**Kick-off: vision-guided six-rotor development craft**

Robotics labs and inspection firms ask us for a craft that finds its way by camera where satellite positioning fails. They will write their own software and change payloads often. We plan 100 a year, built to order.

**It must carry and accept**
- Payload of 0.45 kg, in a box up to 60 × 90 × 80 mm, hung underneath on four M3 screws at 40 × 64 mm; three 11.1 V, 2 A outlets with XT60 plugs.
- The customers' 11.1 V lithium packs.
- A computer board of 85 × 56 mm (M2.5 holes at 58 × 49), a camera board 38 mm square (holes at 30 × 30) with a CS-mount lens, and a flight controller of 81.5 × 50 × 15.5 mm, shielded from rotor vibration.
- A satellite receiver with compass, for outdoor legs of a flight. The compass stays at least 150 mm from motor and battery currents.

**Targets**
- Rotors turning, it fits a 900 mm circle; height at most 460 mm.
- Take-off mass with payload at most 2.9 kg.
- Full thrust at least 1.8 times the loaded weight; steady flight at 30° of tilt.
- At least 8 minutes of loaded hover.
- Frame design load: 12 N upward at each rotor.
- Level landings at 1.5 m/s with full payload, without damage.
- Forward view of 40° by 30° free of the craft's own parts.
- An arming button that a hand reaches without entering a propeller's disc.
- A broken arm is changed in the field with hand tools, without soldering.

**Environment:** dry weather, 0 to 35 °C, dust and grass.

**Cost:** parts and assembly below €1,200 each at this volume, and no more than €10,000 of tooling for the whole craft. Processes and suppliers are open.

# The design

**What the craft has to lift**

My mass budget is 2.02 kg with a 6.2 Ah pack. Adding up the pieces with that pack gives about 2.20 kg, so I size the drives for that: 2.65 kg with payload, or 26.0 N. Hover then asks 4.33 N of each rotor. The frame sees 12 N at each motor, and the feet see the landing.

**Propellers inside a 900 mm circle**

Six motors stand 275 mm from the middle, which also puts neighbours 275 mm apart. Propellers of 254 mm leave 21 mm between tips and sweep an 804 mm circle. Twelve-inch propellers with a similar gap need a radius of 325 mm and sweep about 955 mm, which is too wide. Eight-inch ones need about a quarter more hover power, which takes all the margin out of the flight time.

At 7,120 rpm each propeller should give 8.4 N for 0.14 N m. Six give 50.4 N, 1.9 times the loaded weight. The bought 2212 motor is rated at 0.10 N m, with a peak of 0.15. Loaded hover takes 0.14 × 4.33 / 8.4 = 0.072 N m, and 30° of tilt raises that to 0.083. Direct drive needs no reducer. Two 4 × 9 × 4 mm ball bearings carry each shaft, and a clip under the lower one takes the thrust.

Three rotors turn each way. Their studs and nuts are threaded so that drag tightens them. On a common seat a propeller of the wrong hand would fit too, and flip the craft at take-off. Right-hand studs therefore stand on a pilot of 8.5 mm with flats at 7 mm, left-hand ones on 9 mm with flats at 6.5 mm. Each is 0.35 mm too large for the other's hub, and a propeller that stays up on its pilot leaves no thread for the nut.

**Pack size**

Loaded hover takes 6 × 0.072 N m × 535 rad/s = 231 W at the shafts. At an assumed 75 % efficiency, with 10 W for the electronics and 6 A for the three payload outlets, the pack gives about 35 A. Four fifths of 6.2 Ah then lasts 4.96 / 35 h, or 8.5 minutes. A 5.2 Ah pack, 8 mm lower and 77 g lighter, lasts 9 minutes with the outlets idle but only 7.5 with all three loaded, and two of them would bring take-off mass to 2.97 kg, over the limit. The packs are the customers' own. The model shows the 5.2 Ah one; legs, cradle and straps have room for the other, and the manual asks for at least 6.2 Ah with a payload that loads more than one outlet: with two at 2 A the smaller pack gives 31.5 A, and 4.16 / 31.5 h is only 7.9 minutes.

**Arms held between two plates**

An arm screwed to one plate, with its screw rows 19 mm apart, would turn 12 N at a 173 mm lever into 109 N at the screws. I put a plate above and another below, 40 mm apart, and the couple falls to 52 N. Each arm has four screws above and two below, all in brass inserts.

The arm is a truss with two rails 3 mm wide and 11 mm deep. Near the root they see about 12 × 147 / 114 = 15.5 MPa, low for glass-filled nylon.

All six arms are identical, so one mould makes 600 a year. That is where the tooling money goes. The mould parts at the top of the lattice, walls carry 0.75° of draft, and one slide forms the fin's windows. Every other piece we make needs no mould.

**A lower plate that is also the power bus**

A loom from the battery to six speed controllers would need a distribution block and space for it. I make the 2 mm lower plate a circuit board with heavy copper, and solder the supply leads into it. The upper plate is 1.6 mm glass-epoxy from the same kind of supplier, without a circuit.

**Legs that do not bend the solder joints**

With a 6.2 Ah pack, cradle and straps reach 58 mm below the plate. An 80 mm payload and 20 mm of air below it set the leg height at 158 mm.

I estimate 148 N on a foot in the specified landing. The toe's middle is 99 mm outboard of the flange's, so the moment is 14.7 N m. Even 100 mm of 2 mm plate would see about 220 MPa from that, among soldered joints. A post on each leg's screws therefore reaches a hole in the upper plate, and the two plates share the moment as a couple of about 365 N.

Legs and posts are sintered PA12, laid on their sides so that the layers run along the load. A mould for 400 legs a year would compete with the arm for the tooling budget.

**Camera below the propellers, compass above everything**

A camera on the deck would have its axis only about 40 mm above the front propellers, whose discs would cut the lower part of the picture. I hang it ahead of the lower plate, with its axis 137 mm above the floor. The blades then pass at least 20° above that axis, and the legs stay behind the lens's front. The bracket is 2 mm aluminium with one bend.

The compass rides in a nylon puck on a 4 mm carbon rod. It is about 175 mm from the converter's battery lead and over 210 mm from any motor's leads, and the craft is 422 mm high. Flats on the rod hold its heading.

**The stack and its hoop**

Four silicone balls of 0.4 N/mm carry the flight controller and its tray, about 60 g: √(1600 / 0.06) / 2π = 26 Hz. The rotors turn at about 78 Hz in empty hover. Base and tray are laser-cut ABS. Above them a plywood deck holds the computer and its own 5 V converter, so that the computer's load steps stay off the flight controller's supply.

An aluminium hoop over the stack carries the arming button, 38 mm above the tops of the propeller nuts. The camera's ribbon is stuck under its top bar, so that slack cannot slip forward into the propellers.

**Leads**

Phase leads run along each arm, drop through the lattice and plug into the speed controller tied underneath. Supply and signal leads pass between the arm's posts. The battery enters through an XT90 pair, good for 90 A steady. All loads at their peak would take 99 A, so the flight controller throttles back to 90 A.

**Building and repairing it**

1. Legs, posts, power module and camera go on the lower plate.
2. Arms follow, complete with their drives. Their supply leads are soldered in, and the battery's cradle covers the tails that lie above the pack. The live joints that it leaves bare are sealed with insulating silicone, so that a dropped tool cannot short the pack.
3. The stack is built on the upper plate, which is then laid on the arms and screwed down.
4. Mast, ribbon, radio, pack and propellers come last.

To change an arm, one parts the phase plugs, cuts the tie (and on two arms the tape), takes out six screws, slides the arm outward until it is clear of the plates and lifts it off. The speed controller stays on its leads. The deck's front corners are rounded to let a straight driver reach the screws. One arm also carries the receiver and another the mast, so those two take longer.

**Check against the brief**

The legs must still change, and that holds up the release: a drifting landing can break one. The model that follows does not have the wider legs and posts that this needs.

- Payload: the nuts stand at 40 × 64 mm and the box has 20 mm below it, but the four M3 standoffs, 58 mm long, that hang it clear of the pack are not in the model yet and must be added.
- Outlets and boards: met. Three XT60 plugs, good for 60 A, carry 2 A each; the computer's holes are at 58 × 49 mm, the camera's at 30 × 30, and the flight controller's tray takes 81.5 × 50.
- 11.1 V packs: those up to 107 × 46 × 50 mm with an XT90 plug fit. The customers have still to be asked for their packs' sizes and plugs.
- Circle and height: met, 804 of 900 mm and 422 of 460.
- Take-off mass: 2.65 kg on the tally with a 6.2 Ah pack, about 2.74 with 0.09 allowed for stronger legs; to be weighed. The pieces run 9 % over my budget.
- Thrust: 1.94 times the weight by calculation, but 50.4 / 26.9 = 1.87 at 2.74 kg; to be tested.
- Tilt of 30°: met on motor rating, 0.083 of 0.10 N m, or 0.086 at 2.74 kg.
- Hover: about 8.5 minutes by calculation with all three payload outlets at 2 A and a 6.2 Ah pack; to be tested. The 5.2 Ah pack that the model shows falls short at that load, with 7.5, and with two outlets loaded, with 7.9. At 2.74 kg the larger pack gives about 36.2 A, and 4.96 / 36.2 h is 8.2 minutes, which leaves little to spare.
- 12 N at each rotor: to be tested. The arm's rails bear it at 15.5 MPa; the insert joints and plates are still to be proved.
- Landing: a level one is to be tested, with the wider legs and posts. As drawn, I estimate 30 MPa in a leg and 42 MPa at a post's upper end, in nylon that bears 48. A drifting one is missed, as told below.
- Vibration: to be tested.
- Compass distance: met, about 175 mm at the nearest battery lead against 150.
- Forward view: met. It needs 15° above the axis and 20° to each side; the blades pass at least 20° above, and the front arms' fins stand over 50° to the side.
- Arming button: met for a hand from above. It is 38 mm higher than the nuts and about 105 mm clear of the nearest disc, seen from above.
- Arm change without soldering: met by the layout; to be tried in the field.
- Dry weather, dust and grass: to be tested. The motors are open for cooling, and some boards are uncovered; these need a cover or lacquer.
- 0 to 35 °C: not shown. A cold pack gives less charge, and air at 35 °C is about 5 % thinner than at 20 °C, so hover time and thrust have to be worked out at both ends.
- Cost: not costed. Parts and assembly must be priced against €1,200, and the arm's mould against €10,000, before release. One shared arm mould, printed legs and flat-cut sheet serve it.

**What I accept, and what stays open**

A leg yields at an estimated 40 N sideways, so a drifting landing can break one. The craft then tips with its propellers turning, so legs and posts must be wider and their screws further apart; the widths have to be worked out for such a landing and for a level one, which stiffer legs make harder, and add mass. The main battery rail has no fuse or cut-out; parting its plug isolates it. Motors and propellers are bought with a different seat for each hand, which narrows the choice. A motor of the wrong hand can still be put on an arm, so rotation is checked with bare motors first, against each one's place and thread. The camera has no gimbal and tilts with the body.

design.py (build123d, millimetres) builds the pieces and their assembly, and ends with product, the parts list, where each made piece names the folder of its shop programs. Its other words: bodies: what moves as one, the first standing still; joins: how the copies of a body hold; joints: a tree, each at 0 in the pose drawn; cables: drawn only; order: each copy with the way it comes from, and how far; show: about six seconds of the product at work; in_place: wound, tied or threaded where it sits; yearly: how many are made in a year; spec: the ratings, loads, sizes and flows of such a product; drives: what moves each axis; tools: tool points with their payload; balances: it walks, flies, swims or balances. Part 1 of 3:

FILE: design.py
"""Vision-guided six-rotor craft: moulded truss arms between two circuit-board plates, an electronics stack, a mast and a forward camera."""
import math
from functools import cache

from build123d import *


UP = (Align.CENTER, Align.CENTER, Align.MIN)
DOWN = (Align.CENTER, Align.CENTER, Align.MAX)
SIDES = (1, -1)

# Layout. The craft looks along -y; azimuths count from +x.
MOTOR_R = 275
ARM_AZIMUTHS = (0, 60, 120, 180, 240, 300)  # the arm at 120 degrees stands behind the stack
LEG_AZIMUTHS = (30, 120, 210, 300)
BLADE_AZIMUTHS = (90, 30, 124, 62, 178, 122)
LEG_H = 158
PLATE_T, UPPER_T = 2, 1.6
POST_H = 40
LOWER_TOP = LEG_H + PLATE_T
UPPER_Z = LOWER_TOP + POST_H
UPPER_TOP = UPPER_Z + UPPER_T
M3_CLEAR, M25_CLEAR = 3.4, 2.9
BOARD_M3, BOARD_M25 = 3.2, 2.7  # screw holes in circuit boards
PRESS_NUT, PRESS_NUT_HOLE = (5.6, 1.5), 4.2  # broaching nut M3: across, high; its hole
GRIP = 0.06  # a socket is so much narrower than its plug

# Arm: x runs outward from the posts, z up from their feet
POST_R = 102
ARM_L = MOTOR_R - POST_R
DRAFT = 0.75
ROOT_END, ROOT_END_HALF = -24, 12
ROOT_HALF, ROOT_FROM, ROOT_TO = 15.5, -8, 24
WAIST_X, WAIST_HALF, WAIST_R = 115, 12, 400
PAD_R, PAD_FLOOR, PAD_UNDER, PAD_RING = 22, 2.8, 33.5, 2.6  # an M3 x 6 enters the motor by 3.2; 3.5 is its limit
RAIL_T, RAIL_UNDER, RAIL_EDGE = 3, 31, 1.2
RIM_H = 2
ROOF_T = 2.5
FOOT_HALF = 4
LATTICE_FROM, LATTICE_TO, LATTICE_BAYS, RIB_T, RIB_CORNER = 22, 142, 5, 2, 0.7
POST_HOLES = [(0, s * 11) for s in SIDES]
INNER_HOLES = [(-19, s * 8) for s in SIDES]
TOP_HOLES = POST_HOLES + INNER_HOLES
POST_D, BOSS_D, BOSS_H, POST_CORE_D, POST_CORE = 7.8, 7.2, 7, 2.8, 18
INSERT_L, INSERT_HOLE, INSERT_LEAD = 4, 5.5, 0.3
INSERT_SEAT = 3.5  # the hole that this M2.5 insert asks for; its knurl is 0.4 wider, melts into the nylon and is not drawn
ARCH_T, ARCH_Z = 2.5, 24
OPENING_X, OPENING = -9.5, (14, 10)  # cable opening in the root
FIN_T = 6.4  # a thicker fin would sink in the mould
FIN_OUTLINE = [(-29.5, 38), (17, 38), (17, 32), (12, 30), (-7, -11), (-22, -11), (-24.5, 26), (-29.5, 31)]  # from the motor's axis
FIN_WINDOWS = [[(5.5, 26), (-19.8, 26), (-19, 12), (0.8, 15.8)], [(-1.8, 10.2), (-18.8, 7.2), (-18, -6.8), (-9.7, -6.8)]]
PAD_VENT_D, PAD_VENTS = 6, [(0, s * 13.5) for s in SIDES]
LUG_X, LUG_D, LUG_Z = 18, 5, 30

# Leg: x runs outward from the middle of its flange
LEG_R = 74
LEG_W, LEG_EDGE = 10, 0.7
LEG_FLANGE, LEG_FLANGE_T, LEG_BLEND = (28, 30), 5, 2
LEG_HOLES = [(x, s * 10.5) for x in (-8, 5) for s in SIDES]
LEG_TOE = [(91, 0), (107, 0), (106, 3.5), (100.5, 7)]
LEG_OUTER = [LEG_TOE[-1], (88, 78), (59, 129)]
LEG_SHOULDER, LEG_HEEL = (17, LEG_H - 1), (-11, LEG_H - 1)  # the heel takes the thrust of the lower strut in a landing
LEG_CROTCH = [(-2.5, 141)]
LEG_INNER = [(43, 124), (76, 76), LEG_TOE[0]]
LEG_WINDOW, LEG_WINDOW_R = [(6, 150), (6, 146), (21, 140), (24, 144), (13, 150)], 1.8
WASHER_D, WASHER_T = 7, 0.5

# Leg post, in the leg's frame. It carries the leg's moment up to the upper plate, so that a landing does not bend the lower one
BRACE_FOOT, BRACE_FOOT_T, BRACE_WEB_T, BRACE_HEAD_D, BRACE_HEAD_H, BRACE_X = (28, 28), 3.5, 5, 11, 8, -7
BRACE_PIN_D, BRACE_PIN_H, BRACE_PIN_HOLE = 8, 1.5, 8.3

# Centre plates
LOBE_R, LOBE_SIDE = 110, 96
UPPER_VALLEY, LOWER_VALLEY = 76, 86
VALLEY_AZIMUTHS = [a + 30 for a in ARM_AZIMUTHS]
WINDOW_FROM, WINDOW_TO, WINDOW_HALF = 32, 51, 20
TOP_SLOT, TOP_SLOTS = (16, 4), [(s * 15, t * y) for s in SIDES for t in SIDES for y in (10, 20)]
ARC_SLOTS = [(54, 8, 30, VALLEY_AZIMUTHS[:-1]), (36, 7, 30, (90, 270))]  # radius, width, arc, azimuths; the power module stands in the last valley
STRAP_X, STRAP_W, STRAP_T, STRAP_SLOT, STRAP_SLOT_Y = 22, 16, 1.2, (21, 3.6), 23.8
ESC_PAD = (-54, 4.5)  # in the arm's frame, plus on +y; inboard of the legs, where an iron reaches both sides
MAIN_PADS = [(0, 10), (0, -10)]  # plus, minus
OUTLET_PADS = [[(53, -50), (58, -55)], [(36, 58), (41, 54)], [(39, 66), (44, 62)]]
CONVERTER_PADS = [(-37, -11), (-37, -17)]
MAIN_HOLE, BRANCH_HOLE, FEED_HOLE = 4, 1.7, 1.2
PAYLOAD_NUTS = [(s * 20, t * 32) for s in SIDES for t in SIDES]  # M3 at 40 x 64; a payload hangs here on four standoffs, either side of the battery and clear below it

# Motor 2212, 920 rpm per volt
CAN_D, CAN_T, CAN_FROM, CAN_TO = 27.8, 1, 6, 21
MOTOR_H, MOTOR_BASE_H, MOTOR_THREAD = 25, 5.5, 4.5
MOTOR_HOLE_TURN, MOTOR_HOLE_PAIRS = 50, (16, 19)
STATOR_D, STATOR_BORE, STATOR_Z, STATOR_H, TEETH, TOOTH_W = 22, 10.6, 7.5, 12, 12, 1.8
POLES, AIR_GAP, COIL_OUT = 14, 0.25, 1.6
SHAFT_D, BEARING_D, BEARING_W, BEARING_INNER, BEARING_ZS = 4, 9, 4, 5.6, (1.8, 15)  # bearing 684
CLIP_Z, CLIP_T, CLIP_GROOVE = 0.7, 0.6, 3.2  # DIN 6799
PILOT, PILOT_LH = (8.5, 7), (9, 6.5)  # diameter, across flats; neither enters a propeller for the other hand
PILOT_H, STUD_D, STUD_H = 8, 6, 18  # a propeller that has missed the flats covers the thread, and takes no nut
LEAD_Z, LEAD_PITCH = 3.3, 2.4

# Propeller 10 x 4.5 inch: radius, chord, thickness, blade angle, sweep, height of the chord's middle
HUB_D, HUB_H, HUB_PLAY, HUB_LEAD = 13, 10, 0.15, 1.5
BLADE = [(4.5, 7.5, 3.4, 4, 0, 5.2), (11, 10, 3.2, 14, 0, 5.1), (20, 16, 2.8, 23, -0.5, 4.6), (31, 23, 2.5, 25, -1, 4),
         (44, 27, 2.2, 22.5, -1.5, 3.6), (58, 27, 1.9, 17.5, -1.5, 3.1), (73, 25.5, 1.7, 14, -1, 2.4), (88, 23, 1.5, 12, -0.5, 1.9),
         (102, 20, 1.3, 10.5, 0, 1.5), (113, 16.5, 1.1, 9.5, 0, 1.2), (121, 12, 0.9, 9, 0, 1), (127, 5, 0.7, 8.5, 0, 0.9)]
CAMBER, BLADE_TAIL = 0.055, 0.25  # share of the chord; thickness of the trailing edge
AEROFOIL = [(0.015, 0.34), (0.07, 0.68), (0.17, 0.92), (0.3, 1), (0.5, 0.88), (0.75, 0.53), (1, 0)]  # share of the chord from the nose, share of the thickness
NUT_AF, NUT_COLLAR, NUT_D, NUT_H, NUT_TIP, NUT_MID = 12, 3, 11.6, 15.5, 1.4, (4.4, 9.5)
NUT_THREAD, NUT_DRILL, NUT_DRILL_DEPTH, NUT_LEAD = 9, 5, 10.5, 0.5

# Speed controller, its tie and the tape, in the arm's frame
ESC, ESC_X, ESC_SOCKET, ESC_SOCKET_PITCH = (52, 24, 8), 77, (4.6, 12), 6
TIE_X, TIE_W, TIE_T, TIE_HEAD = 71, 3.6, 1.2, (6.2, 6.4, 4.6)
TAPE_FROM, TAPE_TO, TAPE_T, TAPED_ARMS = 126, 142, 0.3, (0, 1)

# Stack
STACK_HOLES = [(s * 34, t * 46) for s in SIDES for t in SIDES]
SPACER_H, MOUNT_T, DAMPER_GAP, FC_PAD_T, PILLAR_H = 5, 2, 8, 2, 35
DAMPERS = [(s * 28, t * 60) for s in SIDES for t in SIDES]
DAMPER_D, DAMPER_NECK, DAMPER_LIP, DAMPER_LIP_H, EAR_R = 13, 6.5, 8, 1.6, 7.5
DAMPER_WALL, DAMPER_BORE = 0.6, 3.2  # four hold the controller at about 26 Hz, a third of the rotors' speed in hover
MOUNT_Z = UPPER_TOP + SPACER_H
TRAY_Z = MOUNT_Z + MOUNT_T + DAMPER_GAP
TRAY, TRAY_WINDOW, MOUNT_FRAME, MOUNT_WINDOW = (52, 86), (24, 54), (62, 126), (40, 98)
FC, FC_Z, FC_WALL, FC_BOARD_Z = (50, 81.5, 15.5), TRAY_Z + MOUNT_T + FC_PAD_T, 1.2, 4
FC_PORT_Z, PLUG, PLUG_IN = 8.6, (7, 8, 3.4), 4
FC_PORTS = {"power": (25, -24, 0), "receiver": (25, -6, 0), "buzzer": (25, 12, 0), "satellite": (-25, 6, 180), "button": (-25, -20, 180), "radio": (4, -40.75, 270)}
FC_USB, MICRO_SHELL, MICRO_GRIP = (-25, 26, 180), (5.4, 6.9, 1.85), (14, 10.6, 6.5)  # USB micro-B
SERVO_XS, SERVO_PLUG, SERVO_IN = (7.5, 12.5, -12.5, -7.5, -2.5, 2.5), (14, 2.5, 7.6), 5
DECK_Z, DECK_T, DECK, DECK_Y, DECK_CORNER = MOUNT_Z + MOUNT_T + PILLAR_H, 3, (88, 142), -8, 16
DECK_NOSE_R = 28  # a straight driver passes the front corners on its way to the frame's screws
DECK_WINDOWS, DECK_CABLE_HOLE = [(22, (38, 58)), (-33, (38, 40))], (-35, -31, 9)  # air for the computer, and room under its memory card
STANDOFF_H = 8
BOARD_Z, BOARD_T = DECK_Z + DECK_T + STANDOFF_H, 1.6
PI, PI_Y = (56, 85), 17
PI_HOLES = [(s * 24.5, y) for s in SIDES for y in (-39, 19)]  # 58 x 49, the computer's standard pattern
PI_USB_XS, PI_USB, PI_USB_Z, PI_LAN_X, PI_REAR, PI_CSI_Y, PI_HEADER = (19, 1), (14.4, 17.5, 16), 13, -17.7, 44.5, 2.5, (-24.5, -10)
PI_POWER, USB_C_PORT, USB_C_SHELL, USB_C_GRIP = (PI[0] / 2 + 1.2, -31.3), (7.4, 9, 3.2), (6.2, 8.3, 2.5), (9, 20, 6.5)  # USB-C inlet and its angled plug
CARD, CARD_SLOT, CARD_OUT = (11, 15, 0.8), (12.4, 11.5, 1.4), 2.5  # microSD, under the computer's front edge
PIN_PITCH, PIN_W, HEADER_BASE = 2.54, 0.64, 2.5
CONVERTER, CONVERTER_Y = (60, 26), -64  # it leaves 25 mm for two fingers at the memory card
CONVERTER_HOLES = [(s * 26, t * 9) for s in SIDES for t in SIDES]
CONVERTER_OUT, CONVERTER_IN = (-24, 0), (26, 0)
SUPPLY_PLUG, SUPPLY_PITCH = (4.4, 6.8, 17), 3  # Micro-Fit 3.0, for the battery's side
OUTPUT_PLUG, OUTPUT_PITCH = (6.8, 7.9, 16.5), 3.96  # JST VH, for the computer's side; neither plug goes into the other's header

# Hoop and camera bracket, sizes over the outside
SHEET_T, BEND_R = 2, 2
HOOP_Y, HOOP_W, HOOP_H, HOOP_TOP_HALF, HOOP_HALF, HOOP_KNEE, HOOP_FOOT = -36, 12, 101, 28, 61, 13, 46
HOOP_SQUARE, HOOP_PITCH, HOOP_SIDE_HOLES, HOOP_TOP_HOLES = 4.5, 12, 7, 3
HOOP_TAB, HOOP_SCREW_Y = (10.5, 32), 11  # each foot is a tee, whose screws stand beside the strip and are driven from above
HOOP_SCREW_X = HOOP_FOOT + HOOP_TAB[0] / 2
BUTTON, BUTTON_X = (18, 10, 12), -12
BRACKET_Y, BRACKET_W, BRACKET_L, BRACKET_DROP, BRACKET_CORNER = -115, 40, 53, 50, 3
BRACKET_HOLES = [(s * 13, y) for s in SIDES for y in (36, 48)]  # from the upright's front
BRACKET_WINDOW, BRACKET_WINDOW_Z = (22, 32), -22  # a finger reaches the ribbon's latch through it
CAMERA_Z, CAMERA_BOARD, CAMERA_T = 137, 38, 1.4
CAMERA_HOLES = [(s * 15, t * 15) for s in SIDES for t in SIDES]
HOUSING_D, HOUSING_L, CS_THREAD, CS_PITCH, CS_L = 36, 17, 25.4, 25.4 / 32, 4  # CS mount, 1 inch x 32
CS_FLANGE = 12.5  # CS mount: from the lens's seat to the sensor's face
LENS_D, LENS_L, GLASS_D = 30, 40, 15
RIBBON_W, RIBBON_T, RIBBON_DRIFT, RIBBON_IN = 16, 0.3, 0.115, 3
RIBBON_Y = BRACKET_Y - STANDOFF_H + 1.2
RIBBON_START, RIBBON_END = (RIBBON_Y, CAMERA_Z + 14), (PI_Y + PI_CSI_Y, BOARD_Z + BOARD_T + 2.5)
RIBBON_PAD = (14, 10, 2)  # adhesive foam holds the ribbon under the hoop, so that the loop's slack cannot slip forward into the propellers
RIBBON_PAD_Z = UPPER_TOP + HOOP_H - SHEET_T - RIBBON_PAD[2]
RIBBON_HELD = [(HOOP_Y - s * HOOP_W / 2, RIBBON_PAD_Z - RIBBON_T / 2) for s in SIDES]
RIBBON_RISE = [(-125, 165), (-133, 170), (-136, 178), (-131, 189), (-115, 209), (-106, 231), (-87, 258), (-64, 285), RIBBON_HELD[0]]
RIBBON_LOOP = [RIBBON_HELD[1], (-20, 308), (-12, 322), (3, 329), (27, 322), (40, 305), (37, 289), (26, 279)]

# Mast and puck
MAST_AZIMUTH, MAST_R, ROD_D, ROD_L, ROD_HOLE = 120, 93, 4, 196, 4.1
ROD_FLAT = 0.5  # the set screws bear on two flats in line, which hold the compass to the craft's heading
FOOT_D, FOOT_T, FOOT_HUB_D, FOOT_H, FOOT_SET_Z = 34, 2.5, 12, 22, 15
FOOT_HOLES = [(POST_R + x - MAST_R, y) for x, y in TOP_HOLES]
CAP_D, CAP_T, CAP_HUB_D, CAP_H, CAP_BORE, CAP_SET_Z = 26, 1.5, 16, 11.5, 7.5, 4
CAP_HOLE_D, CAP_SCREW_R, CAP_SCREW_ANGLES, CAP_PILOT = 2.4, 10.4, (90, 240), 0.6  # unevenly spaced, so that the puck goes on one way only
EDGE_BREAK = 0.4
CAP_Z = UPPER_TOP + ROD_L - CAP_BORE
PUCK_Z, PUCK_AZIMUTH = CAP_Z + CAP_H - CAP_PILOT, 36
PUCK_R, PUCK_H, PUCK_SEAM, PUCK_FLAT, PUCK_CROWN, PUCK_WALL = 33, 21, 8, 22, 20, 1.6
PUCK_POST_R, PUCK_POST_ANGLES, PUCK_BOARD_Z, PUCK_BOARD_T, PUCK_SCREW_Z = 21, (60, 180, 300), 6, 1.2, 3.5
PUCK_LEAD_D, PUCK_OUTLET_D, RELIEF_TO, RELIEF_RIBS = 4.2, 6.5, 58, 4
PUCK_LAMP, PUCK_LAMP_AZIMUTH = (5, 29, 15.5), -113  # the window of its status lamp: across, radius, height
MAST_TAPE_Z, MAST_TAPE_H = 331, 16

# Battery and small units
BATTERY, BATTERY_PAD_T, BATTERY_CORNER, BATTERY_END = (106, 46, 42), 1, 4, 5  # 5.2 Ah; the legs leave room for a pack of 6.2 Ah, 50 high
CRADLE_W, CRADLE_FLOOR, CRADLE_ROOM, CRADLE_RIB, CRADLE_RIB_XS = 44, 1.2, 3, 1.5, (13, 31)  # a hard floor between the pack and the solder tails, which are cut to 2 mm
CRADLE_HALF, CRADLE_STOP, CRADLE_BOSS_D, CRADLE_PILOT = BATTERY[0] / 2 + 0.5, (2.5, 24, 18), 7, 2.2  # flat stops at the pack's ends
CRADLE_SCREWS = [(s * (CRADLE_HALF + CRADLE_BOSS_D / 2 + 0.5), 0) for s in SIDES]
CRADLE_Z = LEG_H - CRADLE_ROOM - CRADLE_FLOOR
BATTERY_Z = CRADLE_Z - BATTERY_PAD_T - BATTERY[2]
XT60, XT60_NOSE, XT60_PITCH, XT60_PIN = (16, 8, 16), (13.4, 6, 7), 7.2, 3.5  # XT60 plug: body, nose, pitch and size of its contacts
XT90, XT90_NOSE, XT90_PITCH, XT90_PIN = (22, 10.5, 20), (19, 8, 10), 11, 4.5  # XT90 plug, for the battery
MAIN_LEAD_D = 5.2  # 10 AWG
BALANCE_PLUG, BALANCE_SOCKET = (12, 4, 8), (14, 6.4, 5.5)
MODULE, MODULE_R, MODULE_AZIMUTH, INLET_L = (26, 16, 26), 55, -34, 12
MODULE_HOLES, MODULE_THREAD = [(s * 8, 0) for s in SIDES], 6  # two screws take the pull of unplugging
RADIO, RADIO_Y, RADIO_PAD = (20, 46, 12), -108, (20, 28, 10)
RECEIVER, RECEIVER_AT = (28, 9, 17), (111, 188)
BUZZER, BUZZER_AT = (15, 8, 38), (80, -21)


def polar(r, azimuth):
    return r * math.cos(math.radians(azimuth)), r * math.sin(math.radians(azimuth))


def turned(point, azimuth):
    """A point of a limb's frame, seen from the craft's."""
    x, y = polar(point[0], azimuth)
    u, v = polar(point[1], azimuth + 90)
    return (x + u, y + v, *point[2:])


MOTOR_HOLES = [polar(MOTOR_HOLE_PAIRS[k % 2] / 2, MOTOR_HOLE_TURN + 90 * k) for k in range(4)]


def drafted(sketch, height, angle=DRAFT):
    """A sketch of the XY plane, raised along z with sides that lean in."""
    prisms = []
    for face in sketch.faces():
        with BuildPart(mode=Mode.PRIVATE) as prism:
            extrude(face, amount=height, dir=(0, 0, 1))
            draft([f for f in prism.faces() if abs(f.normal_at().Z) < 0.5], Plane.XY, angle)
        prisms += prism.solids()
    return Compound(prisms)


def core_pin(sketch, top, height, angle=DRAFT):
    """The room that a core leaves: this sketch at the height top, growing wider downward."""
    with BuildSketch(mode=Mode.PRIVATE) as root:
        add(sketch)
        offset(amount=height * math.tan(math.radians(angle)))
    return Pos(0, 0, top - height) * drafted(root.sketch, height, angle)


# ---------------------------------------------------------------- Arm

@cache
def arm_plan():
    reach = math.hypot(ARM_L - WAIST_X, WAIST_HALF)
    flare = math.degrees(math.asin(PAD_R / reach) - math.atan2(WAIST_HALF, ARM_L - WAIST_X))
    x, y = polar(PAD_R, 90 + flare)
    half = [(ROOT_END, ROOT_END_HALF), (ROOT_FROM, ROOT_HALF), (ROOT_TO, ROOT_HALF), (WAIST_X, WAIST_HALF), (ARM_L + x, y)]
    with BuildSketch(mode=Mode.PRIVATE) as plan:
        with BuildLine():
            Polyline(*[(u, -v) for u, v in half[::-1]], *half)
            ThreePointArc(half[-1], (ARM_L + PAD_R, 0), (ARM_L + x, -y))
        make_face()
        for at, radius in ((ROOT_END, 5), (ROOT_FROM, 20), (ROOT_TO, 100), (WAIST_X, WAIST_R)):
            fillet(plan.vertices().filter_by_position(Axis.X, at - 0.01, at + 0.01), radius)
    return plan.sketch


def arm_half_width(x):
    return (arm_plan().face() & Pos(x, 0) * Face.make_rect(0.02, 4 * PAD_R)).bounding_box().max.Y


def arm_side():
    """The arm from the side: the post blends into the root and into the rails."""
    top = POST_H + RIM_H + 1
    with BuildSketch(Plane.XZ, mode=Mode.PRIVATE) as side:
        with BuildLine():
            corners = [(ROOT_END - 1, top), (ROOT_END - 1, POST_H - 5), (-FOOT_HALF - 1.5, POST_H - 6), (-FOOT_HALF, 0), (FOOT_HALF, 0), (FOOT_HALF + 2, RAIL_UNDER),
                       (WAIST_X, RAIL_UNDER), (ARM_L - PAD_R, PAD_UNDER), (ARM_L + PAD_R + 1, PAD_UNDER), (ARM_L + PAD_R + 1, top)]
            Polyline(*corners, close=True)
        make_face()
        for corner, radius in ((corners[2], 15), (corners[5], 22), (corners[6], 200), (corners[7], 200)):
            fillet(side.vertices().sort_by_distance((*corner, 0))[0], radius)
    return side.sketch


@cache
def arm_inside():
    with BuildSketch(mode=Mode.PRIVATE) as inside:
        add(arm_plan())
        offset(amount=-RAIL_T)
    return inside.sketch


def arm_inside_between(start, end, corner):
    with BuildSketch(mode=Mode.PRIVATE) as room:
        add(arm_inside())
        with Locations(((start + end) / 2, 0)):
            Rectangle(end - start, 4 * PAD_R, mode=Mode.INTERSECT)
        offset(amount=-corner, kind=Kind.INTERSECTION)
        offset(amount=corner)
    return room.sketch


def arm_lattice():
    """The openings between the crossed ribs and the spine; the last one is wide, for the motor's leads."""
    bay = (LATTICE_TO - LATTICE_FROM) / LATTICE_BAYS
    crossings = [LATTICE_FROM + (k + 0.5) * bay for k in range(LATTICE_BAYS)]
    slants = [math.degrees(math.atan2(arm_half_width(x) - RAIL_T + 0.5, bay / 2)) for x in crossings]
    with BuildSketch(mode=Mode.PRIVATE) as lattice:
        add(arm_inside())
        with Locations((LATTICE_FROM, 0)):
            Rectangle(LATTICE_TO - LATTICE_FROM, 4 * PAD_R, align=(Align.MIN, Align.CENTER), mode=Mode.INTERSECT)
            Rectangle(crossings[-1] - LATTICE_FROM, RIB_T, align=(Align.MIN, Align.CENTER), mode=Mode.SUBTRACT)
        for x, slant in zip(crossings, slants):
            with Locations((x, 0)):
                for s in SIDES:
                    Rectangle(2 * bay, RIB_T, rotation=s * slant, mode=Mode.SUBTRACT)
        offset(amount=-RIB_CORNER, kind=Kind.INTERSECTION)
        offset(amount=RIB_CORNER)
    return lattice.sketch


def fin_windows():
    """The cores of the fin's windows; they widen toward +y, the way their slide leaves."""
    with BuildSketch(mode=Mode.PRIVATE) as windows:
        for corners in FIN_WINDOWS:
            Polygon(*[(ARM_L + x, z) for x, z in corners[::-1]], align=None)
        fillet(windows.vertices(), 1.5)
    return Plane.XZ * core_pin(windows.sketch, FIN_T / 2 + 1, FIN_T / 2 + PAD_R + 5, 1)


def make_fin():
    top = FIN_OUTLINE[0][1]
    with BuildPart() as fin:
        with BuildSketch(Plane.XZ) as outline:
            Polygon(*[(ARM_L + x, z) for x, z in FIN_OUTLINE], align=None)
            fillet(outline.vertices().group_by(Axis.Y)[0], 1.5)
            fillet(outline.vertices().sort_by_distance((ARM_L + FIN_OUTLINE[-2][0], FIN_OUTLINE[-2][1], 0))[0], 8)
        extrude(amount=FIN_T, both=True)
        with BuildSketch(Plane.YZ):
            with Locations((0, top)):
                Trapezoid(FIN_T, 2 * top, 90 - DRAFT, align=(Align.CENTER, Align.MIN), rotation=180)
        extrude(amount=2 * ARM_L, mode=Mode.INTERSECT)
        add(fin_windows(), mode=Mode.SUBTRACT)
    return fin.part


@cache
def make_arm():
    parting = Plane.XY.offset(POST_H)
    hanging = Location((0, 0, POST_H), (180, 0, 0))
    plate_end = LOBE_R - POST_R + 0.3
    with BuildPart() as rim:
        extrude(parting * arm_plan(), amount=RIM_H)
        fillet(rim.edges().group_by(Axis.Z)[-1], RAIL_EDGE)
        with Locations((plate_end, 0, 0)):
            Box(POST_R, 4 * PAD_R, 2 * POST_H + 10, align=(Align.MAX, Align.CENTER, Align.MIN), mode=Mode.SUBTRACT)  # the upper plate lies here
        extrude(parting * arm_inside_between(LATTICE_FROM - 0.8, ARM_L + PAD_R, 1), amount=RIM_H, mode=Mode.SUBTRACT)
        with BuildSketch(parting):  # the ring round the motor, open for its leads
            with Locations((ARM_L, 0)):
                Circle(PAD_R - 2)
                Circle(PAD_R - 2 - PAD_RING, mode=Mode.SUBTRACT)
                Rectangle(PAD_R, 4 * LEAD_PITCH, align=(Align.MAX, Align.CENTER), mode=Mode.SUBTRACT)
        extrude(amount=RIM_H)
    with BuildPart() as arm:
        add(hanging * drafted(arm_plan(), POST_H + 1))
        extrude(arm_side(), amount=2 * PAD_R, both=True, mode=Mode.INTERSECT)
        # hollow under the root and under the motor pad
        add(core_pin(arm_inside_between(ROOT_END, LATTICE_FROM - RIB_T - 0.5, 1), POST_H - ROOF_T, POST_H), mode=Mode.SUBTRACT)
        add(core_pin(arm_inside_between(LATTICE_TO + RIB_T + 0.5, ARM_L + PAD_R, 1), POST_H - PAD_FLOOR, POST_H - PAD_FLOOR - RAIL_UNDER - 1), mode=Mode.SUBTRACT)
        add(core_pin(arm_lattice(), POST_H, POST_H - RAIL_UNDER + 3), mode=Mode.SUBTRACT)
        with BuildSketch(mode=Mode.PRIVATE) as wall:  # the wall between the posts, and its arch
            Rectangle(ARCH_T, 2 * POST_HOLES[0][1])
        add(hanging * drafted(wall.sketch, POST_H - ARCH_Z + 4))
        with Locations(Location((0, 0, ARCH_Z - 4), (0, 90, 0))):
            Cylinder(6.5, ARCH_T + 1, mode=Mode.SUBTRACT)
        for places, d, height in ((POST_HOLES, POST_D, POST_H), (INNER_HOLES, BOSS_D, BOSS_H)):
            with Locations(*[(x, y, POST_H) for x, y in places]):
                Cone(d / 2 - height * math.tan(math.radians(DRAFT)), d / 2, height, align=DOWN)
        with BuildSketch(parting):
            with Locations((OPENING_X, 0)):
                SlotOverall(*OPENING)
        extrude(amount=-ROOF_T, mode=Mode.SUBTRACT)
        add(rim.part)
        add(make_fin())
        with Locations((ARM_L + LUG_X, 0, POST_H - 1)):
            Cone(LUG_D / 2 - 0.3, LUG_D / 2, POST_H - 1 - LUG_Z, align=DOWN)
        # seats of the six inserts, each with a lead-in; the posts are cored from both ends
        with Locations(*[(x, y, POST_H) for x, y in TOP_HOLES]):
            Cylinder(INSERT_SEAT / 2, INSERT_HOLE, align=DOWN, mode=Mode.SUBTRACT)
            Cone(INSERT_SEAT / 2, INSERT_SEAT / 2 + INSERT_LEAD, INSERT_LEAD, align=DOWN, mode=Mode.SUBTRACT)
        with Locations(*[(x, y, POST_H) for x, y in POST_HOLES]):
            Cone(POST_CORE_D / 2 - 0.25, POST_CORE_D / 2, POST_CORE, align=DOWN, mode=Mode.SUBTRACT)
        with Locations(*POST_HOLES):
            Cylinder(INSERT_SEAT / 2, INSERT_HOLE, align=UP, mode=Mode.SUBTRACT)
            Cone(INSERT_SEAT / 2 + INSERT_LEAD, INSERT_SEAT / 2, INSERT_LEAD, align=UP, mode=Mode.SUBTRACT)
            Cone(POST_CORE_D / 2, POST_CORE_D / 2 - 0.25, POST_CORE, align=UP, mode=Mode.SUBTRACT)
        for places, d in ((MOTOR_HOLES, M3_CLEAR), (PAD_VENTS, PAD_VENT_D)):  # the motor's 16 x 19 pattern, and vents
            with Locations(*[(ARM_L + x, y, POST_H) for x, y in places]):
                Cone(d / 2 + 0.05, d / 2, PAD_FLOOR, align=DOWN, mode=Mode.SUBTRACT)
        with Locations((ARM_L, 0, POST_H)):
            Cylinder(BEARING_D / 2 - 0.5, 1.5, align=DOWN, mode=Mode.SUBTRACT)  # room under the shaft's end
    return arm.part


# ---------------------------------------------------------------- Leg

@cache
def leg_side():
    with BuildSketch(mode=Mode.PRIVATE) as side:
        with BuildLine():
            Polyline(*LEG_TOE)
            ThreePointArc(*LEG_OUTER)
            Polyline(LEG_OUTER[-1], LEG_SHOULDER, LEG_HEEL, *LEG_CROTCH, LEG_INNER[0])
            ThreePointArc(*LEG_INNER)
        make_face()
        for corner, radius in ((LEG_TOE[1], 0.8), (LEG_TOE[2], 2), (LEG_TOE[3], 4), (LEG_OUTER[-1], 20), (LEG_CROTCH[0], 3), (LEG_INNER[0], 30)):
            fillet(side.vertices().sort_by_distance((*corner, 0))[0], radius)
    return side.sketch


def leg_flange(size):
    with BuildSketch(mode=Mode.PRIVATE) as flange:
        RectangleRounded(*size, 3)
        with Locations(*LEG_HOLES):
            Circle(M3_CLEAR / 2, mode=Mode.SUBTRACT)
    return flange.sketch


@cache
def make_leg():
    with BuildPart() as leg:
        extrude(Plane.XZ * leg_side(), amount=LEG_W / 2, both=True)
        fillet(leg.edges().group_by(Axis.Y)[0] + leg.edges().group_by(Axis.Y)[-1], LEG_EDGE)
        with BuildSketch(Plane.XZ) as window:
            Polygon(*LEG_WINDOW, align=None)
            fillet(window.vertices(), LEG_WINDOW_R)
        extrude(amount=LEG_W, both=True, mode=Mode.SUBTRACT)
        extrude(Plane.XY.offset(LEG_H) * leg_flange(LEG_FLANGE), amount=-LEG_FLANGE_T)
        with BuildSketch(Plane.YZ.offset(LEG_HOLES[0][0])):  # the flange blends into the bow
            with Locations((0, LEG_H - LEG_FLANGE_T)):
                Rectangle(LEG_W + 2 * LEG_BLEND, LEG_BLEND, align=(Align.CENTER, Align.MAX))
                with Locations(*[(s * (LEG_W / 2 + LEG_BLEND), -LEG_BLEND) for s in SIDES]):
                    Circle(LEG_BLEND, mode=Mode.SUBTRACT)
        extrude(amount=LEG_FLANGE[0] / 2 - LEG_HOLES[0][0])
    return leg.part


def make_leg_post():
    """It stands on the lower plate, on the leg's four screws; its pin goes into the upper plate."""
    half, pin, head = BRACE_FOOT[0] / 2 - 1, BRACE_PIN_D / 2, BRACE_HEAD_D / 2
    with BuildPart() as post:
        extrude(leg_flange(BRACE_FOOT), amount=BRACE_FOOT_T)
        with BuildSketch(Plane.XZ):
            Polygon((-half, BRACE_FOOT_T), (half, BRACE_FOOT_T), (BRACE_X + pin, POST_H), (BRACE_X - pin, POST_H), align=None)
        extrude(amount=BRACE_WEB_T / 2, both=True)
        fillet([e for e in post.edges().filter_by(Axis.X).filter_by_position(Axis.Z, 1, BRACE_FOOT_T) if abs(e.center().Y) < BRACE_WEB_T], LEG_BLEND)
        with Locations((BRACE_X, 0, POST_H)):
            add(lathe((0, -BRACE_HEAD_H), (BRACE_WEB_T / 2 - 0.5, -BRACE_HEAD_H), (head, -2), (head, 0), (pin, 0), (pin, BRACE_PIN_H - EDGE_BREAK), (pin - EDGE_BREAK, BRACE_PIN_H), (0, BRACE_PIN_H)))
    return post.part


# ---------------------------------------------------------------- Propeller and nut (bought)

def blade_section(r, chord, thickness, angle, sweep, height):
    """A thin aerofoil, hollow below, with a round nose on +y and a fine tail."""
    ahead, up = Vector(0, *polar(1, angle)), Vector(0, *polar(1, angle + 90))
    on_camber = lambda share, lift: Vector(r, sweep, height) + ahead * ((0.5 - share) * chord) + up * (4 * share * (1 - share) * CAMBER * chord + lift)
    back, face = ([on_camber(share, s * max(part * thickness, BLADE_TAIL * share) / 2) for share, part in AEROFOIL] for s in SIDES)
    steps = [math.sqrt(share) for share, _ in AEROFOIL]
    skin = Edge.make_spline([*back[::-1], on_camber(0, 0), *face], parameters=[1 - t for t in steps[::-1]] + [1] + [1 + t for t in steps])
    return Wire([skin, Edge.make_line(face[-1], back[-1])])


@cache
def make_blade():
    with BuildPart() as blade:
        loft([Face(blade_section(*row)) for row in BLADE])
    return blade.part


@cache
def make_propeller_ccw(size=PILOT):
    bore, flat = [(v + HUB_PLAY) / 2 for v in size]
    with BuildPart() as propeller:
        Cylinder(HUB_D / 2, HUB_H, align=UP)
        with PolarLocations(0, 2):
            add(make_blade())
        with BuildSketch():  # the seat on the motor's pilot, with its two flats
            Circle(bore)
            Rectangle(2 * flat, HUB_D, mode=Mode.INTERSECT)
        extrude(amount=PILOT_H + 0.5, mode=Mode.SUBTRACT)
        Cone(flat + HUB_LEAD, flat - 0.1, HUB_LEAD + 0.1, align=UP, mode=Mode.SUBTRACT)  # it leads bore and flats onto the pilot
        Cylinder(STUD_D / 2 + 0.1, HUB_H, align=UP, mode=Mode.SUBTRACT)
    return propeller.part


@cache
def make_propeller_cw():
    with BuildPart() as propeller:
        add(make_propeller_ccw(PILOT_LH))
        mirror(about=Plane.XZ, mode=Mode.REPLACE)
    return propeller.part


def drill_point(d):
    return d / 2 / math.tan(math.radians(59))


def make_bullet_nut():
    with BuildPart() as nut:
        with BuildSketch(Plane.XZ):
            with BuildLine():
                Polyline((NUT_D / 2, NUT_COLLAR), (NUT_AF, NUT_COLLAR), (NUT_AF, 0), (STUD_D / 2 + NUT_LEAD, 0), (STUD_D / 2, NUT_LEAD), (STUD_D / 2, NUT_THREAD), (NUT_DRILL / 2, NUT_THREAD),
                         (NUT_DRILL / 2, NUT_DRILL_DEPTH), (0, NUT_DRILL_DEPTH + drill_point(NUT_DRILL)), (0, NUT_H), (NUT_TIP, NUT_H))
                ThreePointArc((NUT_TIP, NUT_H), NUT_MID, (NUT_D / 2, NUT_COLLAR))
            make_face()
        revolve(axis=Axis.Z)
        with BuildSketch():
            RegularPolygon(NUT_AF / 2, 6, major_radius=False)
        extrude(amount=NUT_H, mode=Mode.INTERSECT)
    return nut.part


def make_bullet_nut_lh():
    with BuildPart() as nut:
        add(make_bullet_nut())
        add(ring(NUT_AF + 0.4, 2 * NUT_AF, NUT_COLLAR / 2 - 0.3, NUT_COLLAR / 2 + 0.3), mode=Mode.SUBTRACT)  # notched corners mark a left-hand thread
    return nut.part


# ---------------------------------------------------------------- Centre plates

def plate_outline(valley):
    with BuildSketch(mode=Mode.PRIVATE) as outline:
        with BuildLine():
            for a in ARM_AZIMUTHS:
                Polyline(*[turned(p, a) for p in ((LOBE_SIDE, -ROOT_HALF), (LOBE_R, -ROOT_HALF), (LOBE_R, ROOT_HALF), (LOBE_SIDE, ROOT_HALF))])
                ThreePointArc(turned((LOBE_SIDE, ROOT_HALF), a), polar(valley, a + 30), turned((LOBE_SIDE, -ROOT_HALF), a + 60))
        make_face()
        fillet([v for v in outline.vertices() if math.hypot(v.X, v.Y) > LOBE_R], 2.5)
        fillet([v for v in outline.vertices() if abs(math.hypot(v.X, v.Y) - math.hypot(LOBE_SIDE, ROOT_HALF)) < 0.01], 10)
    return outline.sketch


def on_arms(points):
    return [turned((POST_R + x, y), a) for a in ARM_AZIMUTHS for x, y in points]


LEG_SCREWS = [turned((LEG_R + x, y), a) for a in LEG_AZIMUTHS for x, y in LEG_HOLES]
BRACKET_SCREWS = [(x, BRACKET_Y + y) for x, y in BRACKET_HOLES]
HOOP_SCREWS = [(s * HOOP_SCREW_X, HOOP_Y + t * HOOP_SCREW_Y) for s in SIDES for t in SIDES]
MODULE_SCREWS = [turned((MODULE_R + x, y), MODULE_AZIMUTH) for x, y in MODULE_HOLES]
ESC_PADS = [[turned((POST_R + ESC_PAD[0], s * ESC_PAD[1]), a) for s in SIDES] for a in ARM_AZIMUTHS]
WIRE_PADS = [(MAIN_PADS, MAIN_HOLE), *((pair, BRANCH_HOLE) for pair in (*ESC_PADS, *OUTLET_PADS)), (CONVERTER_PADS, FEED_HOLE)]


def lower_plate_routed():
    with BuildSketch(mode=Mode.PRIVATE) as routed:
        add(plate_outline(LOWER_VALLEY))
        for r, width, arc, azimuths in ARC_SLOTS:
            for a in azimuths:
                SlotArc(Edge.make_three_point_arc(*[polar(r, a + turn * arc / 2) for turn in (-1, 0, 1)]), width, mode=Mode.SUBTRACT)
        with GridLocations(2 * STRAP_X, 2 * STRAP_SLOT_Y, 2, 2):
            SlotOverall(*STRAP_SLOT, mode=Mode.SUBTRACT)
    return routed.sketch


def make_lower_plate():
    with BuildPart() as plate:
        extrude(lower_plate_routed(), amount=PLATE_T, dir=(0, 0, 1))
        for places, d in ((on_arms(POST_HOLES), BOARD_M25), (LEG_SCREWS + BRACKET_SCREWS + MODULE_SCREWS + CRADLE_SCREWS, BOARD_M3), (PAYLOAD_NUTS, PRESS_NUT_HOLE), *WIRE_PADS):
            with Locations(*places):
                Hole(d / 2)
    return plate.part


def upper_plate_routed():
    with BuildSketch(mode=Mode.PRIVATE) as window:
        with BuildLine():
            Line((WINDOW_TO, -WINDOW_HALF), (WINDOW_TO, WINDOW_HALF))
            ThreePointArc((WINDOW_TO, WINDOW_HALF), (WINDOW_FROM, 0), (WINDOW_TO, -WINDOW_HALF))
        make_face()
        fillet(window.vertices(), 4)
    with BuildSketch(mode=Mode.PRIVATE) as routed:
        add(plate_outline(UPPER_VALLEY))
        with PolarLocations(0, len(VALLEY_AZIMUTHS), VALLEY_AZIMUTHS[0]):
            add(window.sketch, mode=Mode.SUBTRACT)
        with Locations(*TOP_SLOTS):
            SlotOverall(*TOP_SLOT, mode=Mode.SUBTRACT)
        with Locations(*[polar(LEG_R + BRACE_X, a) for a in LEG_AZIMUTHS]):
            Circle(BRACE_PIN_HOLE / 2, mode=Mode.SUBTRACT)
    return routed.sketch


def make_upper_plate():
    with BuildPart() as plate:
        extrude(upper_plate_routed(), amount=UPPER_T, dir=(0, 0, 1))
        for places, d in ((on_arms(TOP_HOLES), BOARD_M25), (STACK_HOLES, BOARD_M3), (HOOP_SCREWS, PRESS_NUT_HOLE)):
            with Locations(*places):
                Hole(d / 2)
    return plate.part


# ---------------------------------------------------------------- Stack

def make_damper_base():
    with BuildPart() as base:
        with BuildSketch() as plan:
            RectangleRounded(*MOUNT_FRAME, EAR_R)
            with Locations(*DAMPERS):
                Circle(EAR_R)
            with Locations(*STACK_HOLES):
                Circle(EAR_R - 2)
            RectangleRounded(*MOUNT_WINDOW, EAR_R, mode=Mode.SUBTRACT)
            with Locations(*DAMPERS):
                Circle(DAMPER_NECK / 2, mode=Mode.SUBTRACT)
            with Locations(*STACK_HOLES):
                Circle(M3_CLEAR / 2, mode=Mode.SUBTRACT)
        extrude(amount=MOUNT_T)
    return base.part


def make_damper_tray():
    with BuildPart() as tray:
        with BuildSketch():
            RectangleRounded(*TRAY, 4)
            for x, y in DAMPERS:
                SlotCenterPoint((x * 0.7, y * 0.8), (x, y), 2 * EAR_R)
            RectangleRounded(*TRAY_WINDOW, 6, mode=Mode.SUBTRACT)
            with Locations(*DAMPERS):
                Circle(DAMPER_NECK / 2, mode=Mode.SUBTRACT)
        extrude(amount=MOUNT_T)
    return tray.part


def make_deck():
    with BuildPart() as deck:
        with BuildSketch() as plan:
            with Locations((0, DECK_Y)):
                Rectangle(*DECK)
            fillet(plan.vertices().group_by(Axis.Y)[0], DECK_NOSE_R)
            fillet(plan.vertices().group_by(Axis.Y)[-1], DECK_CORNER)
            for y, size in DECK_WINDOWS:
                with Locations((0, y)):
                    RectangleRounded(*size, 6, mode=Mode.SUBTRACT)
            with Locations(DECK_CABLE_HOLE[:2]):
                Circle(DECK_CABLE_HOLE[2] / 2, mode=Mode.SUBTRACT)
            with Locations(*STACK_HOLES):
                Circle(M3_CLEAR / 2, mode=Mode.SUBTRACT)
            with Locations(*BOARD_SCREWS):
                Circle(M25_CLEAR / 2, mode=Mode.SUBTRACT)
        extrude(amount=DECK_T)
    return deck.part


BOARD_SCREWS = [(x, PI_Y + y) for x, y in PI_HOLES] + [(x, CONVERTER_Y + y) for x, y in CONVERTER_HOLES]


def converter_routed():
    with BuildSketch(mode=Mode.PRIVATE) as routed:
        RectangleRounded(*CONVERTER, 2)
    return routed.sketch


def make_converter_board():
    with BuildPart() as board:
        extrude(converter_routed(), amount=BOARD_T)
        with Locations(*CONVERTER_HOLES):
            Hole(BOARD_M25 / 2)
        with Locations(CONVERTER_OUT):
            with GridLocations(0, OUTPUT_PITCH, 1, 2):
                Hole(BRANCH_HOLE / 2)  # the output header's pins
    return board.part


def pad(length, width, thickness):
    with BuildPart(mode=Mode.PRIVATE) as foam:
        with BuildSketch():
            RectangleRounded(length, width, 3)
        extrude(amount=thickness)
    return foam.part


def make_controller_pad():
    return pad(FC[0] - 6, FC[1] - 8, FC_PAD_T)


def make_battery_pad():
    return pad(BATTERY[0] - 4, BATTERY[1] - 8, BATTERY_PAD_T)


def make_battery_cradle():
    """The origin lies under its floor. Ribs stand it off the lower plate, and a stop hangs at each end."""
    top = CRADLE_FLOOR + CRADLE_ROOM
    with BuildPart() as cradle:
        with BuildSketch():
            RectangleRounded(2 * CRADLE_HALF, CRADLE_W, 3)
        extrude(amount=top)
        with BuildSketch(Plane.XY.offset(top)):
            RectangleRounded(2 * (CRADLE_HALF - CRADLE_RIB / 2), CRADLE_W - 2 * CRADLE_RIB, 2)
            with Locations(*[(s * x, 0) for s in SIDES for x in CRADLE_RIB_XS]):
                Rectangle(CRADLE_RIB, CRADLE_W, mode=Mode.SUBTRACT)
        extrude(amount=-CRADLE_ROOM, mode=Mode.SUBTRACT)
        with BuildSketch(Plane.XY.offset(top)):
            with Locations(*[(s * (CRADLE_HALF + CRADLE_STOP[0] / 2), 0) for s in SIDES]):
                RectangleRounded(*CRADLE_STOP[:2], 1)
            with Locations(*CRADLE_SCREWS):
                Circle(CRADLE_BOSS_D / 2)
        extrude(amount=-CRADLE_STOP[2])
        chamfer(cradle.edges().group_by(Axis.Z)[0], 0.8)  # the pack slides in between them
        with Locations(*[(x, y, top) for x, y in CRADLE_SCREWS]):
            Cylinder(CRADLE_PILOT / 2, CRADLE_STOP[2], align=DOWN, mode=Mode.SUBTRACT)
            Cone(CRADLE_PILOT / 2, CRADLE_PILOT / 2 + 0.5, 0.5, align=DOWN, mode=Mode.SUBTRACT)
    return cradle.part


def make_radio_pad():
    return pad(*RADIO_PAD)


def make_ribbon_pad():
    return pad(*RIBBON_PAD)


HOOP_CORNERS = [(HOOP_TOP_HALF, HOOP_H), (HOOP_HALF, HOOP_KNEE), (HOOP_HALF, 0), (HOOP_FOOT, 0)]


def bent_strip(outside):
    """The section of a sheet whose outside runs through these corners, turning clockwise."""
    with BuildSketch(mode=Mode.PRIVATE) as section:
        with BuildLine():
            FilletPolyline(*outside, radius=BEND_R + SHEET_T)
            offset(amount=SHEET_T, side=Side.RIGHT)
        make_face()
    return section.sketch


def hoop_tab():
    with BuildSketch(mode=Mode.PRIVATE) as tab:
        RectangleRounded(*HOOP_TAB, 3)
        with Locations(*[(0, s * HOOP_SCREW_Y) for s in SIDES]):
            Circle(M3_CLEAR / 2, mode=Mode.SUBTRACT)
    return tab.sketch


def make_hoop():
    (x0, z0), (x1, z1) = HOOP_CORNERS[:2]
    with BuildPart() as hoop:
        extrude(Plane.XZ * bent_strip([(-x, z) for x, z in HOOP_CORNERS[::-1]] + HOOP_CORNERS), amount=HOOP_W / 2, both=True)
        flats = [(Plane.XY.offset(HOOP_H), HOOP_TOP_HOLES)]
        flats += [(Plane((s * (x0 + x1) / 2, 0, (z0 + z1) / 2), (s * (x1 - x0), 0, z1 - z0), (s * (z0 - z1), 0, x1 - x0)), HOOP_SIDE_HOLES) for s in SIDES]
        for plane, count in flats:
            with BuildSketch(plane):
                with GridLocations(HOOP_PITCH, 0, count, 1):
                    RectangleRounded(HOOP_SQUARE, HOOP_SQUARE, 0.5)
            extrude(amount=-SHEET_T - 0.5, mode=Mode.SUBTRACT)
        with BuildSketch():
            with Locations(*[(s * HOOP_SCREW_X, 0) for s in SIDES]):
                add(hoop_tab())
        extrude(amount=SHEET_T)
    return hoop.part


def make_camera_bracket():
    """The origin lies under the flange, in the plane of the upright's front."""
    with BuildPart() as bracket:
        extrude(Plane.YZ * bent_strip([(0, -BRACKET_DROP), (0, SHEET_T), (BRACKET_L, SHEET_T)]), amount=BRACKET_W / 2, both=True)
        fillet(bracket.edges().filter_by(Axis.Z).group_by(Axis.Y)[-1] + bracket.edges().filter_by(Axis.Y).group_by(Axis.Z)[0], BRACKET_CORNER)
        with Locations(*BRACKET_HOLES):
            Cylinder(M3_CLEAR / 2, SHEET_T, align=UP, mode=Mode.SUBTRACT)
        with BuildSketch(Plane.XZ):
            with Locations(*[(x, CAMERA_Z - LOWER_TOP + z) for x, z in CAMERA_HOLES]):
                Circle(M25_CLEAR / 2)
            with Locations((0, BRACKET_WINDOW_Z)):
                RectangleRounded(*BRACKET_WINDOW, BRACKET_CORNER)
        extrude(amount=-SHEET_T, mode=Mode.SUBTRACT)
    return bracket.part


# ---------------------------------------------------------------- Mast and puck

def lathe(*profile):
    """A solid of revolution about z, from (radius, height) corners."""
    with BuildPart(mode=Mode.PRIVATE) as solid:
        with BuildSketch(Plane.XZ):
            Polygon(*profile, align=None)
        revolve(axis=Axis.Z)
    return solid.part

def make_mast_foot():
    e, bore, hub, flange = EDGE_BREAK, ROD_HOLE / 2, FOOT_HUB_D / 2, FOOT_D / 2
    with BuildPart() as foot:
        add(lathe((bore, 0), (flange, 0), (flange, FOOT_T - e), (flange - e, FOOT_T), (hub, FOOT_T), (hub, FOOT_H - e), (hub - e, FOOT_H), (bore + e, FOOT_H), (bore, FOOT_H - e)))
        with Locations(*FOOT_HOLES):
            Hole(M25_CLEAR / 2)
        with Locations(Plane.YZ * Pos(0, FOOT_SET_Z)):
            Cylinder(1.5, FOOT_HUB_D, align=UP, mode=Mode.SUBTRACT)  # M3
    return foot.part


CAP_SCREWS = [polar(CAP_SCREW_R, a) for a in CAP_SCREW_ANGLES]  # in the puck's frame
CAP_HOLES = [turned(p, PUCK_AZIMUTH - MAST_AZIMUTH) for p in CAP_SCREWS]


def make_mast_cap():
    e, bore, hub, flange = EDGE_BREAK, ROD_HOLE / 2, CAP_HUB_D / 2, CAP_D / 2
    with BuildPart() as cap:
        add(lathe((bore + e, 0), (hub - 1, 0), (hub, 1), (hub, CAP_H - CAP_T), (flange, CAP_H - CAP_T), (flange, CAP_H), (0, CAP_H), (0, CAP_BORE + drill_point(ROD_HOLE)), (bore, CAP_BORE), (bore, e)))
        with Locations(Plane.YZ * Pos(0, CAP_SET_Z)):
            Cylinder(1.5, CAP_HUB_D, align=UP, mode=Mode.SUBTRACT)  # M3
        with Locations(*CAP_HOLES):
            Hole(CAP_HOLE_D / 2)
    return cap.part


def puck_body(wall=0):
    """The closed puck, or with a wall the room inside it."""
    with BuildPart(mode=Mode.PRIVATE) as body:
        with BuildSketch(Plane.XZ):
            with BuildLine():
                rim = (PUCK_R - wall, PUCK_SEAM)
                Polyline((PUCK_CROWN, PUCK_H - wall), (0, PUCK_H - wall), (0, wall), (PUCK_FLAT, wall))
                Bezier((PUCK_FLAT, wall), (rim[0] - 4, wall), (rim[0], PUCK_SEAM - 5 + wall / 2), rim)
                Bezier(rim, (rim[0], PUCK_SEAM + 6 - wall / 2), (rim[0] - 7 + wall / 2, PUCK_H - wall - 1), (PUCK_CROWN, PUCK_H - wall))
            make_face()
        revolve(axis=Axis.Z)
    return Rot(0, 0, 180) * body.part


PUCK_POSTS = [polar(PUCK_POST_R, a) for a in PUCK_POST_ANGLES]


def make_puck_base():
    with BuildPart() as base:
        add(puck_body())
        add(puck_body(PUCK_WALL), mode=Mode.SUBTRACT)
        split(bisect_by=Plane.XY.offset(PUCK_SEAM - 0.2), keep=Keep.BOTTOM)
        lip = PUCK_R - PUCK_WALL - 0.4  # it centres the dome
        add(lathe((lip - 1, PUCK_SEAM - 2.5), (lip + 0.6, PUCK_SEAM - 2.5), (lip + 0.6, PUCK_SEAM - 0.2), (lip, PUCK_SEAM - 0.2), (lip, PUCK_SEAM + 0.8), (lip - 0.3, PUCK_SEAM + 1.3), (lip - 1, PUCK_SEAM + 1.3)))
        with Locations(*[(x, y, 1) for x, y in PUCK_POSTS]):
            Cylinder(3.8, PUCK_BOARD_Z - 1, align=UP)
        with Locations(*PUCK_POSTS):
            Cylinder(2.4, PUCK_SCREW_Z, align=UP, mode=Mode.SUBTRACT)
            Hole(1.3)
        with Locations(*[(x, y, 1) for x, y in CAP_SCREWS]):
            Cylinder(2.4, PUCK_BOARD_Z - 1.1, align=UP)
        with Locations(*CAP_SCREWS):
            Hole(0.85)
        Cone(CAP_D / 2 + 0.45, CAP_D / 2 + 0.15, CAP_PILOT, align=UP, mode=Mode.SUBTRACT)  # the mast cap's seat
        with Locations(Plane.YZ * Pos(0, PUCK_SEAM, PUCK_R - 6)):
            Cylinder(PUCK_OUTLET_D / 2, 8, align=UP, mode=Mode.SUBTRACT)
        with Locations((PUCK_R - 6, 0, PUCK_SEAM)):
            Box(8, PUCK_OUTLET_D, 3, align=(Align.MIN, Align.CENTER, Align.MIN), mode=Mode.SUBTRACT)
    return base.part


def make_puck_dome():
    with BuildPart() as dome:
        add(puck_body())
        add(puck_body(PUCK_WALL), mode=Mode.SUBTRACT)
        split(bisect_by=Plane.XY.offset(PUCK_SEAM + 0.05), keep=Keep.TOP)
        top = PUCK_BOARD_Z + PUCK_BOARD_T
        with BuildPart():  # three posts that clamp the receiver's board
            with Locations(*[(x, y, top) for x, y in PUCK_POSTS]):
                Cylinder(2.7, PUCK_H, align=UP)
                Cylinder(0.85, 8, align=UP, mode=Mode.SUBTRACT)
            add(puck_body(PUCK_WALL / 2), mode=Mode.INTERSECT)
        with Locations(Plane.YZ * Pos(0, PUCK_SEAM, PUCK_R - 6)):
            Cylinder(PUCK_OUTLET_D / 2, 8, align=UP, mode=Mode.SUBTRACT)
        with BuildSketch(Plane.XY.offset(PUCK_H)):  # the seat of the heading label
            Circle(PUCK_CROWN - 1.5)
        extrude(amount=-0.3, mode=Mode.SUBTRACT)
        with Locations(Rot(0, 0, PUCK_LAMP_AZIMUTH) * Pos(PUCK_LAMP[1], 0, PUCK_LAMP[2]) * Rot(0, 48, 0) * Pos(0, 0, -0.7)):
            Cylinder(PUCK_LAMP[0] / 2, 3, align=UP, mode=Mode.SUBTRACT)
    return dome.part


# ---------------------------------------------------------------- Motor (bought), on its mounting face

def ring(inner, outer, low, high):
    return lathe((inner / 2, low), (outer / 2, low), (outer / 2, high), (inner / 2, high))


TUBE_TOP = BEARING_ZS[1] + BEARING_W


def make_motor_base():
    can, tube, seat = CAN_D / 2, STATOR_BORE / 2, BEARING_D / 2
    shoulder = BEARING_ZS[0] + BEARING_W
    with BuildPart() as base:
        add(lathe((seat, 0), (can - 1.2, 0), (can, 1.2), (can, MOTOR_BASE_H), (can - 1.5, MOTOR_BASE_H), (can - 1.5, MOTOR_THREAD), (tube + 0.7, MOTOR_THREAD),
                  (tube + 0.7, STATOR_Z), (tube, STATOR_Z), (tube, TUBE_TOP), (seat, TUBE_TOP), (seat, BEARING_ZS[1]), (seat - 0.5, BEARING_ZS[1]), (seat - 0.5, shoulder), (seat, shoulder)))
        with Locations(*MOTOR_HOLES):
            Hole(1.5)
        with PolarLocations(can - 3.5, 4):
            Cylinder(2.6, MOTOR_THREAD, align=UP, mode=Mode.SUBTRACT)  # air inlets
        with PolarLocations(can - 2, 3, -90, 270):
            Box(5, 6, 3.2, align=UP, mode=Mode.SUBTRACT)
        with Locations((2.5 - can, 0, LEAD_Z)):
            Box(6, 3 * LEAD_PITCH + 0.6, LEAD_PITCH + 0.4, mode=Mode.SUBTRACT)  # the leads leave here
    return base.part


def make_motor_stator():
    with BuildPart() as stack:
        with BuildSketch(Plane.XY.offset(STATOR_Z)):
            Circle(STATOR_D / 2)
            Circle(STATOR_D / 2 - 0.8, mode=Mode.SUBTRACT)
            with PolarLocations(STATOR_D / 2, TEETH, 180 / TEETH):
                Rectangle(2, 1.2, mode=Mode.SUBTRACT)
            with PolarLocations(STATOR_BORE / 2, TEETH):
                Rectangle((STATOR_D - STATOR_BORE) / 2 - 0.5, TOOTH_W, align=(Align.MIN, Align.CENTER))
            Circle(STATOR_BORE / 2 + 1)
            Circle(STATOR_BORE / 2, mode=Mode.SUBTRACT)
        extrude(amount=STATOR_H)
    return stack.part


def make_motor_winding():
    inner, outer, low = STATOR_BORE / 2 + 1.1, STATOR_D / 2 - 1.2, STATOR_Z - COIL_OUT
    with BuildPart() as coil:
        with BuildSketch(Plane.XY.offset(low)):
            Polygon((inner, -1.55), (outer, -2.4), (outer, 2.4), (inner, 1.55), align=None)
        extrude(amount=STATOR_H + 2 * COIL_OUT)
        with Locations((outer, 0, STATOR_Z)):
            Box(STATOR_D, TOOTH_W, STATOR_H, align=UP, mode=Mode.SUBTRACT)
    with BuildPart() as winding:
        with PolarLocations(0, TEETH):
            add(coil.part)
        add(ring(2 * inner + 1, 2 * inner + 4, low - 0.5, low + 0.3))  # the links from coil to coil
        with Locations((-9.5, 0, LEAD_Z - 1.1)):
            Box(2.6, 3.2, low - LEAD_Z + 1.2, align=UP)  # the three ends, where the leads are soldered on
    return winding.part


def make_bearing_outer():
    with BuildPart() as race:
        add(ring(BEARING_INNER + 0.2, BEARING_D, 0.2, BEARING_W - 0.2))  # balls and shields
        add(ring(BEARING_D - 1.4, BEARING_D, 0, BEARING_W))
    return race.part


def make_bearing_inner():
    return ring(SHAFT_D, BEARING_INNER, 0, BEARING_W)


def make_motor_shaft():
    r, groove = SHAFT_D / 2, CLIP_GROOVE / 2
    return lathe((0, 0), (r - 0.2, 0), (r, 0.2), (r, CLIP_Z), (groove, CLIP_Z), (groove, CLIP_Z + CLIP_T), (r, CLIP_Z + CLIP_T), (r, MOTOR_H + 3), (0, MOTOR_H + 3))


def make_motor_washer():
    return ring(SHAFT_D + 0.1, BEARING_INNER + 0.6, CLIP_Z + CLIP_T, BEARING_ZS[0])


def make_motor_clip():
    with BuildPart() as clip:
        add(ring(CLIP_GROOVE, 7, CLIP_Z, CLIP_Z + CLIP_T))
        Box(7, CLIP_GROOVE - 0.5, 4, align=(Align.MIN, Align.CENTER, Align.MIN), mode=Mode.SUBTRACT)
    return clip.part
